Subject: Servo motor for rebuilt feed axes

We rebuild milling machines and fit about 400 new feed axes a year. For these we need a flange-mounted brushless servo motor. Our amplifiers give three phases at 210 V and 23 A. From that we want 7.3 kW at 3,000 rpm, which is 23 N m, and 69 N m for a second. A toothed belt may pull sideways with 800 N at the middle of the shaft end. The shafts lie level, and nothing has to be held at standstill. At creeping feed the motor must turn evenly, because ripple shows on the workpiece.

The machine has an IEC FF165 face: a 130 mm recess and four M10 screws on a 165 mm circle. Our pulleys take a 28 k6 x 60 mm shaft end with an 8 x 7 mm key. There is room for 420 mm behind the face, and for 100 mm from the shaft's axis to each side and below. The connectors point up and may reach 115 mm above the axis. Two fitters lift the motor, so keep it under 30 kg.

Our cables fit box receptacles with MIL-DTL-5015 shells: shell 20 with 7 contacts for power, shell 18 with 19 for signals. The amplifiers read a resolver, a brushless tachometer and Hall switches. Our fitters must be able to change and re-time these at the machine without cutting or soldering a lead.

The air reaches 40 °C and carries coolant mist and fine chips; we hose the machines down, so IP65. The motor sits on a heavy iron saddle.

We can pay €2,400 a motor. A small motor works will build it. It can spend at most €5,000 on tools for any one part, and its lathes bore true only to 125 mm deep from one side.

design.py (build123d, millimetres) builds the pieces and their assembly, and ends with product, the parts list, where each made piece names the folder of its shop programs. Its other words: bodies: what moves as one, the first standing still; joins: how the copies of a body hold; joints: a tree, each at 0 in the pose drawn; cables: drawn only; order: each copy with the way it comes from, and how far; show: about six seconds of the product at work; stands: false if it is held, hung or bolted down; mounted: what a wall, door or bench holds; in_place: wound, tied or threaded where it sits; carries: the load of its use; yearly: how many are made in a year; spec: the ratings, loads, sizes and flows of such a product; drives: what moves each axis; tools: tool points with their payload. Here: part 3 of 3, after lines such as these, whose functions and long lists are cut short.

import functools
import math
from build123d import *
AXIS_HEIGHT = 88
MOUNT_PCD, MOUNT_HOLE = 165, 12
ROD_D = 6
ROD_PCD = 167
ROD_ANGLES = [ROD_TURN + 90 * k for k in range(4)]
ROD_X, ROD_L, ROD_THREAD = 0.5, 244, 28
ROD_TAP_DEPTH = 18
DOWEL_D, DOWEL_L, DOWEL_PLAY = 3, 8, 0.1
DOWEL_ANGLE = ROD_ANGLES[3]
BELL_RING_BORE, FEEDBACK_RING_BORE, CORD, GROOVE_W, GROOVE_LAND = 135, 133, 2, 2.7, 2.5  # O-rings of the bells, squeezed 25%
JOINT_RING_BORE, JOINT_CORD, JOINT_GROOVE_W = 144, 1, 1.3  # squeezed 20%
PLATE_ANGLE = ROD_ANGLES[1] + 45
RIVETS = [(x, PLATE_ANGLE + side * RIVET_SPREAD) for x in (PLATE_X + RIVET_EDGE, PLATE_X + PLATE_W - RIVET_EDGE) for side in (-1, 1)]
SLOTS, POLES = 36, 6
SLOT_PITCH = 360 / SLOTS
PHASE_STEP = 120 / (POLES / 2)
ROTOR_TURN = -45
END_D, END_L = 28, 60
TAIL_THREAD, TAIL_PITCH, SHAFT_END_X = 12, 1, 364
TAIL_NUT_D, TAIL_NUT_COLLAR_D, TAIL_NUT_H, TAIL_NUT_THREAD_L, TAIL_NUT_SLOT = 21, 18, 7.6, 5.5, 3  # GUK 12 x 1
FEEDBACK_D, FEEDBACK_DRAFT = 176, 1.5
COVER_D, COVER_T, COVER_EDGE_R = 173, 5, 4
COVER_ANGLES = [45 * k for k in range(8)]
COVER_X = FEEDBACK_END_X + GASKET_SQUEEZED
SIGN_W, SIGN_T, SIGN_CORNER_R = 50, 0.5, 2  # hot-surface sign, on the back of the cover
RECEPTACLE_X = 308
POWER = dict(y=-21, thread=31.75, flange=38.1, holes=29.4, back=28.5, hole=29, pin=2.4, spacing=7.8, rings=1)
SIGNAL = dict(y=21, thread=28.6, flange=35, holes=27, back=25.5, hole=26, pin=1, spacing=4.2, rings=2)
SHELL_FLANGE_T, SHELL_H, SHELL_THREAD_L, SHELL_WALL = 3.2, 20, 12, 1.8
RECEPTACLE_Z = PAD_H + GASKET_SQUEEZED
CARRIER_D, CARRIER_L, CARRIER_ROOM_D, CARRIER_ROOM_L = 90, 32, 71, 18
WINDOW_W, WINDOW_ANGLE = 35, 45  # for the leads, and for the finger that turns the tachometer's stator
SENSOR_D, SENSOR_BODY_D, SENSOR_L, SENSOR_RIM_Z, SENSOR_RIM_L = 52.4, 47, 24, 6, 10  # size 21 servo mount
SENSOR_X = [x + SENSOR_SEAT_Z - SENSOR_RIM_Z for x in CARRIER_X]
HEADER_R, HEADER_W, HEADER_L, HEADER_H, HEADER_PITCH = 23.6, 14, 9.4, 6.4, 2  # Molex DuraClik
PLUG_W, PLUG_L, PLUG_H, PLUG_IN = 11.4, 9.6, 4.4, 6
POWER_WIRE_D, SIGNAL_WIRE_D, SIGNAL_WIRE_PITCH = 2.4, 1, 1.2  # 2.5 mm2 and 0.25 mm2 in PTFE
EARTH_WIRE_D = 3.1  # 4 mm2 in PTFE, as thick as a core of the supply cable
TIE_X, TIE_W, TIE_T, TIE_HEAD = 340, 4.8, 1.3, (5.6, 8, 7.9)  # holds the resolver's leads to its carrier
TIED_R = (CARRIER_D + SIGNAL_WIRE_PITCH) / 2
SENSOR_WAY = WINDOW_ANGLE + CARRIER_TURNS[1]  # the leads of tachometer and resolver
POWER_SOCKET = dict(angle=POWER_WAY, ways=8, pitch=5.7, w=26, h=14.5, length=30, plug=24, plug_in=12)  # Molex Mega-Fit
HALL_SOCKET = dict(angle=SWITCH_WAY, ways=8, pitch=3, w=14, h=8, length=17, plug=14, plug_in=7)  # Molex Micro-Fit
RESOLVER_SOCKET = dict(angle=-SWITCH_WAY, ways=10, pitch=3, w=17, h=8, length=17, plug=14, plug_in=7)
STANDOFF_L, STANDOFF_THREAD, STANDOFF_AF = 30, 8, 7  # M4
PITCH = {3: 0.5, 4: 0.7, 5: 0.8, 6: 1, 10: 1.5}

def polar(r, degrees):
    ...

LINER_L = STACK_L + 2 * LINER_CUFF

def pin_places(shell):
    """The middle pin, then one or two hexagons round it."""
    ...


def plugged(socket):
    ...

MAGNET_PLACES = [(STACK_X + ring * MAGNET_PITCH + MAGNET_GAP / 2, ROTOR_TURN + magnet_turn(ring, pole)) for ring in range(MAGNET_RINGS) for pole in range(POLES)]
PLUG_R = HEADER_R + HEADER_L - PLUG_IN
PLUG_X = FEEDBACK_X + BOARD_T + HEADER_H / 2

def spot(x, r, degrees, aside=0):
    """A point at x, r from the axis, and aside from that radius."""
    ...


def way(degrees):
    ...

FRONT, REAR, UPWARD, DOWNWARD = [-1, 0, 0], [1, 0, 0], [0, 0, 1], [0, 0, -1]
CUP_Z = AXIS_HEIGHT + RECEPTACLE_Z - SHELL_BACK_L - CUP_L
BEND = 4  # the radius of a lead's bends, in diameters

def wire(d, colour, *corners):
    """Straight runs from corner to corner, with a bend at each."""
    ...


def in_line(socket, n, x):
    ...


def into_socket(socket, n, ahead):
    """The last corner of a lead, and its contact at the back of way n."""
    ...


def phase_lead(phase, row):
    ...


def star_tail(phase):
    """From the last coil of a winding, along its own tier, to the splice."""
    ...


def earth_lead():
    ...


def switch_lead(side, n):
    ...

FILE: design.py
def hall_lead(k, n, colour):
    leaving = [spot(PLUG_X, r, WINDOW_ANGLE, HEADER_PITCH * (k - 2)) for r in (PLUG_R + PLUG_L / 2, CARRIER_D / 2 + 4 + HEADER_PITCH * k)]
    return wire(SIGNAL_WIRE_D, colour, *leaving, *into_socket(HALL_SOCKET, n, 5 + SIGNAL_WIRE_PITCH * k))


def sensor_lead(unit, aside, r, n, ahead, colour):
    """From the back of a stator, outward to r, forward past the panel, and round into its socket."""
    x, last = SENSOR_X[unit] + SENSOR_L, into_socket(RESOLVER_SOCKET, n, ahead)
    corners = [(x, SENSOR_BODY_D / 2 - 3), (x + 6, SENSOR_BODY_D / 2 - 3), (x + 6, r), (last[0][0], r)]
    return wire(SIGNAL_WIRE_D, colour, *[spot(*corner, SENSOR_WAY, aside) for corner in corners], *last)


def tachometer_lead(k, n, colour):
    return sensor_lead(0, -SIGNAL_WIRE_PITCH * (k + 4), TIED_R + 4, n, 12.5 + SIGNAL_WIRE_PITCH * k, colour)


def resolver_lead(k, n, colour):
    return sensor_lead(1, SIGNAL_WIRE_PITCH * (2.5 - k), TIED_R, n, 5 + SIGNAL_WIRE_PITCH * k, colour)


def pigtail(d, colour, socket, n, loop_x, shell, pin, lower=0):
    """From a receptacle's solder cup, under the leads of the pins behind it, and in a loop toward the cover to way n of its plug."""
    (x, y), end = pin_places(shell)[pin], plugged(socket).position.X + socket["plug"]
    behind = sum(abs(v - y) < 0.1 and u > x for u, v in pin_places(shell))
    lane = [shell["y"] + y, CUP_Z - (BEND + 0.2 + 1.2 * behind) * d - lower]
    return wire(d, colour, [RECEPTACLE_X + x, lane[0], CUP_Z], [RECEPTACLE_X + x, *lane], [loop_x, *lane], in_line(socket, n, loop_x), in_line(socket, n, end))


# Each lead: its way in the socket, its pin in the receptacle, and its colour
PHASE_COLOURS = ("red", "white", "black")
POWER_LEADS = [(4, 1, "red"), (1, 3, "white"), (5, 4, "white"), (0, 2, "red"), (6, 5, "black"), (2, 6, "black")]
EARTH_WAY, EARTH_DROP = 3, 8  # from the middle pin, under the phase leads
HALL_LEADS = [(3, 0, "red"), (2, 11, "brown"), (7, 3, "orange"), (6, 13, "yellow"), (5, 14, "black")]
SWITCH_LEADS = [(0, 15, "white"), (4, 5, "white")]
TACHOMETER_LEADS = [(5, 9, "violet"), (6, 10, "grey"), (7, 8, "pink"), (8, 1, "white")]
RESOLVER_LEADS = [(0, 7, "red"), (1, 4, "black"), (2, 17, "yellow"), (3, 6, "blue"), (4, 16, "brown"), (9, 18, "white")]


def copies(name, count):
    return [f"{name}-{k + 1}" for k in range(count)]


def put(names, source, travel):
    return {"put": [names] if isinstance(names, str) else names, "from": source, "travel": travel}


def made(folder, material, finish, **more):
    return {"folder": folder, "material": material, "finish": finish, **more}


def bought(name, material, finish, grams, **more):
    return {"bought": name, "material": material, "finish": finish, "grams": grams, **more}


def rod_thread(male, start, end, place=(0, 0)):
    return {"male": male, "d": ROD_D, "pitch": PITCH[ROD_D], "from": [*place, start], "to": [*place, end]}


BLACK = "#17141c paint"
LINERS, WEDGES, SEPARATORS = copies("Slot liner", SLOTS), copies("Slot wedge", SLOTS), ("Inner separator", "Outer separator", "End wrap")
WINDINGS, MAGNETS = ["Winding U-1", "Winding V-1", "Winding W-1"], copies("Magnet", len(MAGNET_PLACES))
CONNECTORS = ("Power", "Commutation", "Resolver")
POWER_UNIT = ["Power receptacle-1", "Power insert-1", *copies("Power pin", 7)]
SIGNAL_UNIT = ["Signal receptacle-1", "Signal insert-1", *copies("Signal pin", 19)]
POWER_NAME = "box receptacle MS3102E20-15P, 7 pins size 12, 23 A each, 500 V"
SIGNAL_NAME = "box receptacle, shell size 18, 19 pins size 20, 5 A"
WIRE_NAME = "enamelled copper wire 0.85 mm, 200 C, 7 in hand: motor winding of 6 coils of 9 turns, 23 A, phase "
TACHOMETER_NAME = "frameless brushless tachometer, size 21, bore 17, three phases, 3 V per 1000 rpm"
RESOLVER_NAME = "frameless brushless resolver, size 21, bore 17, one speed, 4 V 5 kHz, ratio 0.5"
FRONT_BEARING_NAME = "deep groove ball bearing 6207-2Z/C3, 35 x 72 x 17, polyurea grease for 150 C"
REAR_BEARING_NAME = "deep groove ball bearing 6305-2Z/C3, 25 x 62 x 17, polyurea grease for 150 C"
RIVET_NAME = "grooved pin 2 x 4, round head, steel, ISO 8746"
INSULATION = "#efe6c8 plastic"

product = {
    "name": "Brushless servo motor 7.3 kW",
    "yearly": 400,
    "pieces": {
        "Front bell": made("front_bell", "aluminium A356", BLACK),
        "Stator housing": made("stator_housing", "aluminium 6063-T6", BLACK),
        "Housing extension": made("housing_extension", "aluminium 6063-T6", BLACK),
        "Rear bell": made("rear_bell", "aluminium A356", BLACK, threads=[rod_thread(False, 0, ROD_TAP_DEPTH, polar(ROD_PCD / 2, a)) for a in ROD_ANGLES]),
        "Feedback housing": made("feedback_housing", "aluminium A356", BLACK),
        "Rear cover": made("rear_cover", "aluminium 6061-T6", BLACK),
        "Tie rod": made("tie_rod", "alloy steel 42CrMo4", "zinc steel", threads=[rod_thread(True, 0, ROD_THREAD), rod_thread(True, ROD_L, ROD_L - ROD_THREAD)]),
        "Nameplate": made("nameplate", "aluminium 5052-H32", "aluminium"),
        "Cover gasket": made("cover_gasket", "rubber FKM", "black rubber"),
        "Power gasket": made("power_gasket", "rubber FKM", "black rubber"),
        "Signal gasket": made("signal_gasket", "rubber FKM", "black rubber"),
        "Slot liner": made("slot_liner", "PPSU", INSULATION),
        "Slot wedge": made("slot_wedge", "PPSU", INSULATION),
        "Inner separator": made("inner_separator", "PPSU", INSULATION),
        "Outer separator": made("outer_separator", "PPSU", INSULATION),
        "End wrap": made("end_wrap", "PPSU", INSULATION),
        "Shaft": made("shaft", "alloy steel 42CrMo4", "steel"),
        "Rotor hub": made("rotor_hub", "steel C45", "steel"),
        "Magnet cage": made("magnet_cage", "stainless steel 304", "stainless steel"),
        "Balance plate": made("balance_plate", "brass C360", "brass"),
        "Bearing retainer": made("bearing_retainer", "steel C45", "blackened steel"),
        "Sensor carrier": made("sensor_carrier", "aluminium 6061-T6", "aluminium"),
        "Sensor clamp": made("sensor_clamp", "stainless steel 303", "stainless steel"),
        "Sensor spacer": made("sensor_spacer", "stainless steel 303", "stainless steel"),
        "Hall hub": made("hall_hub", "aluminium 6061-T6", "aluminium"),
        "Hall board": made("hall_board", "FR4", "green"),
        "Power panel": made("power_panel", "aluminium 5052-H32", "aluminium"),
        "Signal panel": made("signal_panel", "aluminium 5052-H32", "aluminium"),
        "Stator stack": bought("bonded stack of 371 stamped laminations M270-35A, 140 x 85 x 130, 36 slots", "electrical steel M270-35A", "steel", 6300),
        "Stator dowel": {"bought": f"ISO2338 {DOWEL_D}x{DOWEL_L}"},
        "Bell dowel": {"bought": f"ISO2338 {DOWEL_D}x{DOWEL_L}"},
        "Winding U": bought(WIRE_NAME + "U", "copper", "copper", 860),
        "Winding V": bought(WIRE_NAME + "V", "copper", "copper", 890),
        "Winding W": bought(WIRE_NAME + "W", "copper", "copper", 920),
        "Star splice": bought("parallel splice 16 mm2, copper, in a glass sleeve", "copper", "tin", 5),
        "Thermal switch": bought("bimetal thermal switch 150 C, opens when hot, 2.5 A, in an insulating cap", "steel", "white plastic", 2),
        "Magnet": bought("samarium-cobalt arc magnet R41.4 x R37 x 32.3, 47 degrees, Sm2Co17 grade 28, Br 1.03 to 1.08 T, HcJ over 1400 kA/m", "samarium cobalt", "dark grey", 38),
        "Rotor band": bought("glass banding tape, resin impregnated, 20 x 0.25", "glass fibre", "#c9b36a plastic", 35),
        "Output key": bought("parallel key DIN6885 A 8 x 7 x 50, steel C45", "steel C45", "bright steel", 21),
        "Core key": bought("parallel key DIN6885 A 10 x 8 x 56, steel C45", "steel C45", "bright steel", 34),
        "Tail key": bought("parallel key DIN6885 A 5 x 5 x 56, steel C45", "steel C45", "bright steel", 11),
        "Front bearing inner": bought(FRONT_BEARING_NAME, "bearing steel 100Cr6", "bright steel", 85),
        "Front bearing outer": bought(FRONT_BEARING_NAME, "bearing steel 100Cr6", "bright steel", 205),
        "Rear bearing inner": bought(REAR_BEARING_NAME, "bearing steel 100Cr6", "bright steel", 65),
        "Rear bearing outer": bought(REAR_BEARING_NAME, "bearing steel 100Cr6", "bright steel", 165),
        "Bearing circlip": bought("shaft circlip DIN 471 35 x 1.5, groove 33 x 1.6", "spring steel", "blackened spring steel", 4, flexible=True),
        "Wave washer": bought("wave spring washer for a 62 mm bore, 61.6 x 52.3 x 0.7, 120 N", "spring steel", "bright steel", 4.6),
        "Shaft seal": bought("rotary shaft seal 35 x 52 x 7, type AS, FKM, stainless spring", "rubber FKM", "black rubber", 20),
        "Bell O-ring": {"bought": f"ORING {BELL_RING_BORE}x{CORD}", "material": "rubber FKM"},
        "Frame O-ring": {"bought": f"ORING {JOINT_RING_BORE}x{JOINT_CORD}", "material": "rubber FKM"},
        "Feedback O-ring": {"bought": f"ORING {FEEDBACK_RING_BORE}x{CORD}", "material": "rubber FKM"},
        "Grommet": bought("silicone grommet for a 16 mm hole, 16 x 12, 2 mm panel", "silicone", "black rubber", 1.4, flexible=True),
        "Housing sealing ring": bought("flat sealing ring DIN 7603 5.5 x 8 x 1, aluminium, for M5", "aluminium", "aluminium", 0.07),
        "Cable tie": bought("cable tie 4.8 x 370, heat-stabilised nylon, 220 N", "pa66", "natural white nylon", 2.3),
        "Hall magnet": bought("bonded ring magnet 44 x 30 x 4, six poles on its face", "ferrite", "dark grey", 12),
        "Board spacer": bought("aluminium round spacer M3 x 3, plain, outside 6", "aluminium", "aluminium", 0.16),
        "Hall header": bought("keyed header Molex DuraClik 502352-0500, 5 pins, 125 C", "PA6-GF30", "white plastic", 0.8),
        "Hall plug": bought("latching plug Molex DuraClik, 5 pins, 125 C", "PBT-GF30", "white plastic", 0.5),
        "Power socket": bought("keyed snap-in panel socket Molex Mega-Fit, 8 ways, 23 A each, 600 V, 120 C", "PA6-GF30 V0", "black plastic", 12),
        "Power plug": bought("latching plug Molex Mega-Fit, 8 ways, 23 A each, 600 V, 120 C", "PA6-GF30 V0", "black plastic", 11),
        "Commutation socket": bought("keyed snap-in panel socket Molex Micro-Fit, 8 ways, 5 A, 105 C", "PBT-GF30 V0", "black plastic", 2),
        "Commutation plug": bought("latching plug Molex Micro-Fit, 8 ways, 5 A, 105 C", "PBT-GF30 V0", "black plastic", 1.7),
        "Resolver socket": bought("keyed snap-in panel socket Molex Micro-Fit, 10 ways, 5 A, 105 C", "PBT-GF30 V0", "black plastic", 2.4),
        "Resolver plug": bought("latching plug Molex Micro-Fit, 10 ways, 5 A, 105 C", "PBT-GF30 V0", "black plastic", 2.1),
        "Standoff": bought("male-female hexagon standoff M4 x 30 + 8, 7 across flats, brass", "brass", "brass", 10.8,
                           threads=[{"male": True, "d": 4, "pitch": PITCH[4], "from": [0, 0, -1.5 * PITCH[4]], "to": [0, 0, -STANDOFF_THREAD]},
                                    {"male": False, "d": 4, "pitch": PITCH[4], "from": [0, 0, STANDOFF_L], "to": [0, 0, STANDOFF_L - STANDOFF_THREAD]}]),
        "Tachometer stator": bought(TACHOMETER_NAME, "steel", "blackened steel", 150),
        "Tachometer rotor": bought(TACHOMETER_NAME, "steel", "steel", 95),
        "Resolver stator": bought(RESOLVER_NAME, "steel", "steel", 150),
        "Resolver rotor": bought(RESOLVER_NAME, "steel", "steel", 90),
        "Power receptacle": bought(POWER_NAME, "aluminium", "#605c66 paint", 20),
        "Power insert": bought(POWER_NAME, "bakelite", "#3a3038 plastic", 10),
        "Power pin": bought(POWER_NAME, "brass", "silver", 1.5),
        "Signal receptacle": bought(SIGNAL_NAME, "aluminium", "#605c66 paint", 17),
        "Signal insert": bought(SIGNAL_NAME, "bakelite", "#3a3038 plastic", 8),
        "Signal pin": bought(SIGNAL_NAME, "brass", "silver", 0.4),
        "Earth lug": bought("bare ring terminal 4 mm2, M5", "copper, tinned", "tin", 1.5),
        "Earth washer": bought("spring lock washer M5, DIN 127 B, 5.1 x 9.2 x 1.2", "spring steel", "zinc steel", 0.4),
        "Drive rivet": bought(RIVET_NAME, "mild steel", "zinc steel", 0.15),
        "Cage rivet": bought(RIVET_NAME, "mild steel", "zinc steel", 0.15),
        "Warning sign": bought("self-adhesive warning sign ISO 7010 W017, hot surface, 50 mm wide, aluminium 0.5, for 150 C", "aluminium", "#f5c400 paint", 1.5),
        # The tie rods, their nuts, the standoffs, and all screws but the earth and bonding screws, are set in thread-locker.
        "Retainer screw": {"bought": "ISO10642 M4x16"},
        "Panel screw": {"bought": "ISO4762 M4x8"},
        "Housing screw": {"bought": "ISO4762 M5x20"},
        "Carrier screw": {"bought": "ISO4762 M4x70"},
        "Board screw": {"bought": "ISO4762 M3x10"},
        "Clamp screw": {"bought": "ISO4762 M3x10"},
        "Earth screw": {"bought": "ISO4762 M5x12"},
        "Receptacle screw": {"bought": "ISO7045 M3x10", "finish": "blackened steel"},
        "Bonding screw": {"bought": "ISO7045 M4x8", "finish": "blackened steel"},
        "Cover screw": {"bought": "ISO10642 M4x16", "finish": "blackened steel"},
        "Rod nut": {"bought": "ISO4032 M6"},  # class 10, tightened to 5 N m: 4.2 kN a rod when cold and 6.6 kN when hot
        "Rod spring washer": bought("conical spring washer DIN 6796, 6.4 x 14 x 1.5, 8.6 kN", "spring steel", "zinc steel", 1.4),
        "Rod washer": bought("plain washer 7.4 x 14 x 1.6, steel 200 HV", "steel", "zinc steel", 1.4),
        "Tail nut": bought("self-locking shaft nut GUK 12 x 1, 21 x 7.6", "steel", "zinc steel", 11,
                           threads=[{"male": False, "d": TAIL_THREAD, "pitch": TAIL_PITCH, "from": [0, 0, 0], "to": [0, 0, TAIL_NUT_H]}]),
        "Tail washer": {"bought": "ISO7089 M12"},
    },
    "bodies": {
        "frame": ["Front bell-1"],
        "rotor": ["Shaft-1", "Output key-1", "Core key-1", "Tail key-1", "Rotor hub-1", "Magnet cage-1", "Cage rivet-1", *copies("Balance plate", 2), *MAGNETS, "Rotor band-1",
                  "Front bearing inner-1", "Rear bearing inner-1", "Bearing circlip-1", "Hall hub-1", "Hall magnet-1", "Tachometer rotor-1", "Sensor spacer-1", "Resolver rotor-1",
                  "Tail washer-1", "Tail nut-1"],
    },

    "joins": [
        ["Stator stack-1", "Stator housing-1", "press"],  # both lengths of the frame are shrunk on hot
        ["Stator stack-1", "Housing extension-1", "press"],
        *[[name, frame, "press"] for name, frame in zip(copies("Stator dowel", 2), ("Stator housing-1", "Housing extension-1"))],  # set in sealant
        *[[name, bell, "press"] for name, bell in zip(copies("Bell dowel", 2), ("Front bell-1", "Rear bell-1"))],
        *[[name, "Stator stack-1", "glue"] for name in LINERS],  # here and in the next five lines the glue is the impregnating varnish
        *[[name, liner, "glue"] for name, liner in zip(WEDGES, LINERS)],
        *[[name, LINERS[round(k * PHASE_STEP / SLOT_PITCH)], "glue"] for k, name in enumerate(WINDINGS)],
        *[[name, winding, "glue"] for kind, winding in zip(SEPARATORS, WINDINGS) for name in copies(kind, 2)],
        ["Star splice-1", "Winding V-1", "glue"],  # laced to the end turns, as is the switch
        ["Thermal switch-1", "Winding U-1", "glue"],
        *[[name, "Shaft-1", "press"] for name in ("Rotor hub-1", "Front bearing inner-1", "Rear bearing inner-1", "Output key-1", "Core key-1", "Tail key-1")],
        *[[name, "Rotor hub-1", "press"] for name in ("Cage rivet-1", *copies("Balance plate", 2))],
        *[[name, "Rotor hub-1", "glue"] for name in ("Magnet cage-1", *MAGNETS)],
        *[["Rotor band-1", name, "glue"] for name in ("Magnet-1", *copies("Balance plate", 2))],  # its resin, which bonds to every magnet
        ["Hall magnet-1", "Hall hub-1", "glue"],  # in a jig that sets its poles in line with the rotor's, from the keyway
        ["Shaft seal-1", "Front bell-1", "press"],
        ["Hall header-1", "Hall board-1", "solder"],
        ["Hall plug-1", "Hall header-1", "press"],  # here and in the next line the contacts grip the pins and the latch catches
        *[[f"{name} plug-1", f"{name} socket-1", "press"] for name in CONNECTORS],
        *[[f"{name} socket-1", panel, "snap"] for name, panel in zip(CONNECTORS, ("Power panel-1", "Signal panel-1", "Signal panel-1"))],
        ["Cable tie-1", "Sensor carrier-2", "tie"],
        *[[name, "Housing extension-1", "press"] for name in copies("Drive rivet", 4)],
        ["Warning sign-1", "Rear cover-1", "glue"],  # its own adhesive
    ],
    "joints": [{"name": "shaft", "type": "hinge", "on": "frame", "moves": "rotor", "at": [0, 0, AXIS_HEIGHT], "axis": REAR}],
    # 54 turns a phase and 3.1 mWb a pole give 1.0 N m an ampere and 183 V at 3000 rpm: 23 N m and 7.3 kW at 23 A.
    # It is rated on a machine's flange in air of 40 C: it then sheds 340 W, with its frame at 97 C and its winding at 132 C.
    "drives": [{"joint": "shaft", "by": ["Winding U-1", "Magnet-1"], "rated": 23, "peak": 69, "speed": 18000, "brake": False}],  # by all three phases and all magnets
    "tools": [{"on": "Shaft-1", "at": [-END_L / 2, 0, AXIS_HEIGHT], "payload_kg": 80}],
    # Supply, all from the amplifier in its cabinet, which has the fuses and limits the current:
    #   three phases, 210 V, 23 A (69 A for a second), each on two pins and two leads of 2.5 mm2: power pins A and B, C and D, E and F, by the power plug
    #   and a grommet to the first coils of windings U, V, W, whose last coils meet in the star splice
    #   protective earth, on a lead of 4 mm2: power pin G, by the power plug, to the lug on the rear bell
    #   12 V, 45 mA: two signal pins, by the commutation plug, to the Hall board, whose three commutation outputs return on three more
    #   4 V at 5 kHz, 23 mA: two signal pins, by the resolver plug, to the resolver, whose sine and cosine return on four more
    #   tachometer: three phases and their star point, by the resolver plug, on four signal pins; the last two pins take the outer cable's shields
    #   24 V, 0.1 A: two signal pins, by the commutation plug, to the thermal switch, in the cabinet's stop chain, which disables the amplifier and opens its contactor
    "cables": [
        *[phase_lead(phase, row) for phase in range(3) for row in range(2)],
        *[star_tail(phase) for phase in range(3)],
        earth_lead(),
        *[switch_lead(side, n) for side, (n, _, _) in zip((-1, 1), SWITCH_LEADS)],
        *[lead(k, n, colour) for lead, leads in ((hall_lead, HALL_LEADS), (tachometer_lead, TACHOMETER_LEADS), (resolver_lead, RESOLVER_LEADS)) for k, (n, _, colour) in enumerate(leads)],
        # The receptacles get these leads and their plugs on the bench; each plug passes its receptacle's hole.
        *[pigtail(POWER_WIRE_D, colour, POWER_SOCKET, n, COVER_X - 16 + 1.8 * k, POWER, pin) for k, (n, pin, colour) in enumerate(POWER_LEADS)],
        pigtail(EARTH_WIRE_D, "green", POWER_SOCKET, EARTH_WAY, COVER_X - 6, POWER, 0, lower=EARTH_DROP),
        *[pigtail(SIGNAL_WIRE_D, colour, HALL_SOCKET, n, TIE_X - 4 + SIGNAL_WIRE_PITCH * k, SIGNAL, pin) for k, (n, pin, colour) in enumerate(HALL_LEADS + SWITCH_LEADS)],
        *[pigtail(SIGNAL_WIRE_D, colour, RESOLVER_SOCKET, n, COVER_X - 15 + SIGNAL_WIRE_PITCH * k, SIGNAL, pin) for k, (n, pin, colour) in enumerate(RESOLVER_LEADS + TACHOMETER_LEADS)],
    ],
    "order": [
        {"group": "stator", "steps": [
            {"put": ["Stator stack-1"]},
            put(LINERS, REAR, LINER_L),
            put(WEDGES, REAR, LINER_L),  # the inserter draws each coil in through the slot mouths with its two wedges behind it
            *[step for winding, kind in zip(WINDINGS, SEPARATORS) for step in ({"put": [winding], "in_place": "wound"}, put(f"{kind}-1", FRONT, 25), put(f"{kind}-2", REAR, 25))],
            put("Star splice-1", REAR, 10),
            put("Thermal switch-1", REAR, 10),
        ]},
        {"put": ["Stator housing-1"]},
        put("Stator dowel-1", way(DOWEL_ANGLE), 15),
        put("@stator", REAR, 130),
        put("Frame O-ring-1", REAR, 75),
        {"group": "extension", "steps": [{"put": ["Housing extension-1"]}, put("Stator dowel-2", way(DOWEL_ANGLE), 15)]},
        put("@extension", REAR, 80),
        {"group": "front bell", "steps": [
            {"put": ["Front bell-1"]},
            put("Bell dowel-1", REAR, 15),
            put(["Front bearing inner-1", "Front bearing outer-1"], REAR, 55),
            put("Bearing retainer-1", REAR, 35),
            put(copies("Retainer screw", 4), REAR, 45),
            put("Bell O-ring-1", REAR, 15),
        ]},
        {"group": "rotor", "steps": [
            {"put": ["Shaft-1"]},
            put("Core key-1", way(ROTOR_TURN), 15),
            put("Rotor hub-1", REAR, 305),
            put("Magnet cage-1", REAR, 300),
            put("Cage rivet-1", way(ROTOR_TURN), 10),
            put("Balance plate-1", FRONT, 135),
            put("Balance plate-2", REAR, 165),
            *[put(name, way(a), 20) for name, (x, a) in zip(MAGNETS, MAGNET_PLACES)],
            {"put": ["Rotor band-1"], "in_place": "wound"},
            put(["Rear bearing inner-1", "Rear bearing outer-1"], REAR, 125),
            put("@front bell", FRONT, 130),  # pressed on by the bearing's inner ring, with a tube through the seal's bore
            put("Bearing circlip-1", FRONT, 80),
        ]},
        put("@rotor", FRONT, 330),
        {"group": "rear bell", "steps": [
            {"put": ["Rear bell-1"]},
            put("Bell dowel-2", FRONT, 15),
            put(copies("Grommet", 2), REAR, 20),
            put("Bell O-ring-2", FRONT, 15),
            put("Feedback O-ring-1", REAR, 15),
            put("Wave washer-1", FRONT, 50),
        ]},
        put("@rear bell", REAR, 150),
        put(copies("Tie rod", 4), FRONT, 250),
        put(copies("Rod washer", 4), FRONT, 20),
        put(copies("Rod spring washer", 4), FRONT, 20),
        put(copies("Rod nut", 4), FRONT, 20),
        put(copies("Board spacer", 3), REAR, 20),
        {"group": "board", "steps": [{"put": ["Hall board-1"]}, put("Hall header-1", REAR, 10)]},
        put("@board", REAR, 90),
        put(copies("Board screw", 3), REAR, 20),
        put("Hall plug-1", way(WINDOW_ANGLE), 10),
        put("Tail key-1", way(ROTOR_TURN), 10),
        {"group": "hall rotor", "steps": [{"put": ["Hall hub-1"]}, put("Hall magnet-1", FRONT, 10)]},
        put("@hall rotor", REAR, 85),
        put("Earth lug-1", REAR, 15),
        put("Earth washer-1", REAR, 15),
        put("Earth screw-1", REAR, 20),
        put(copies("Standoff", 4), REAR, 20),
        put("Sensor carrier-1", REAR, 90),
        put(["Tachometer stator-1", "Tachometer rotor-1"], REAR, 75),
        put(copies("Sensor clamp", 6)[:3], REAR, 20),
        put(copies("Clamp screw", 6)[:3], REAR, 20),
        put("Sensor spacer-1", REAR, 50),
        put("Sensor carrier-2", REAR, 60),
        put(copies("Carrier screw", 4), REAR, 80),
        put(["Resolver stator-1", "Resolver rotor-1"], REAR, 45),
        put(copies("Sensor clamp", 6)[3:], REAR, 20),
        put(copies("Clamp screw", 6)[3:], REAR, 20),
        put("Tail washer-1", REAR, 20),
        put("Tail nut-1", REAR, 20),
        put(["Power panel-1", "Signal panel-1"], REAR, 45),
        put(copies("Panel screw", 4), REAR, 45),
        put([f"{name} socket-1" for name in CONNECTORS], REAR, 55),
        {"put": ["Cable tie-1"], "in_place": "tied"},
        put("Feedback housing-1", REAR, 90),
        put(copies("Housing sealing ring", 4), REAR, 85),
        put(copies("Housing screw", 4), REAR, 100),
        put(["Power gasket-1", "Signal gasket-1"], UPWARD, 15),
        put(POWER_UNIT, UPWARD, 30),
        put(SIGNAL_UNIT, UPWARD, 30),
        put([*copies("Receptacle screw", 8), "Bonding screw-1"], UPWARD, 30),
        put([f"{name} plug-1" for name in CONNECTORS], REAR, 55),
        put("Cover gasket-1", REAR, 15),
        put("Rear cover-1", REAR, 20),
        put(copies("Cover screw", len(COVER_ANGLES)), REAR, 25),
        put("Shaft seal-1", FRONT, 75),
        put("Output key-1", way(ROTOR_TURN), 15),
        put("Nameplate-1", way(PLATE_ANGLE), 25),
        *[put(name, way(a), 15) for name, (x, a) in zip(copies("Drive rivet", 4), RIVETS)],
        put("Warning sign-1", REAR, 15),
    ],
    "show": [{"move": {"shaft": 180}, "seconds": 1}, {"move": {"shaft": 90}, "seconds": 0.8}, {"move": {"shaft": 1170}, "seconds": 2.2, "steady": True}, {"move": {"shaft": 0}, "seconds": 2}],
    "carries": [{"on": ["Shaft-1"], "newtons": 800}],
    "stands": False,
    "mounted": ["Front bell-1"],
    "spec": {
        "grams": 25000,
        "size": [END_L + COVER_X + COVER_T + SIGN_T, FEEDBACK_D, AXIS_HEIGHT + RECEPTACLE_Z + SHELL_H],
        "volts": 210, "watts": 7300, "ip": 65,
        "mates": [["Front bell-1", f"PCD {MOUNT_PCD}"]],
        "loads": [{"on": "Shaft-1", "newtons": 800, "way": DOWNWARD, "at": [-END_L / 2, 0, AXIS_HEIGHT]}, {"joint": "shaft", "newton_metres": 69}],
    },
}
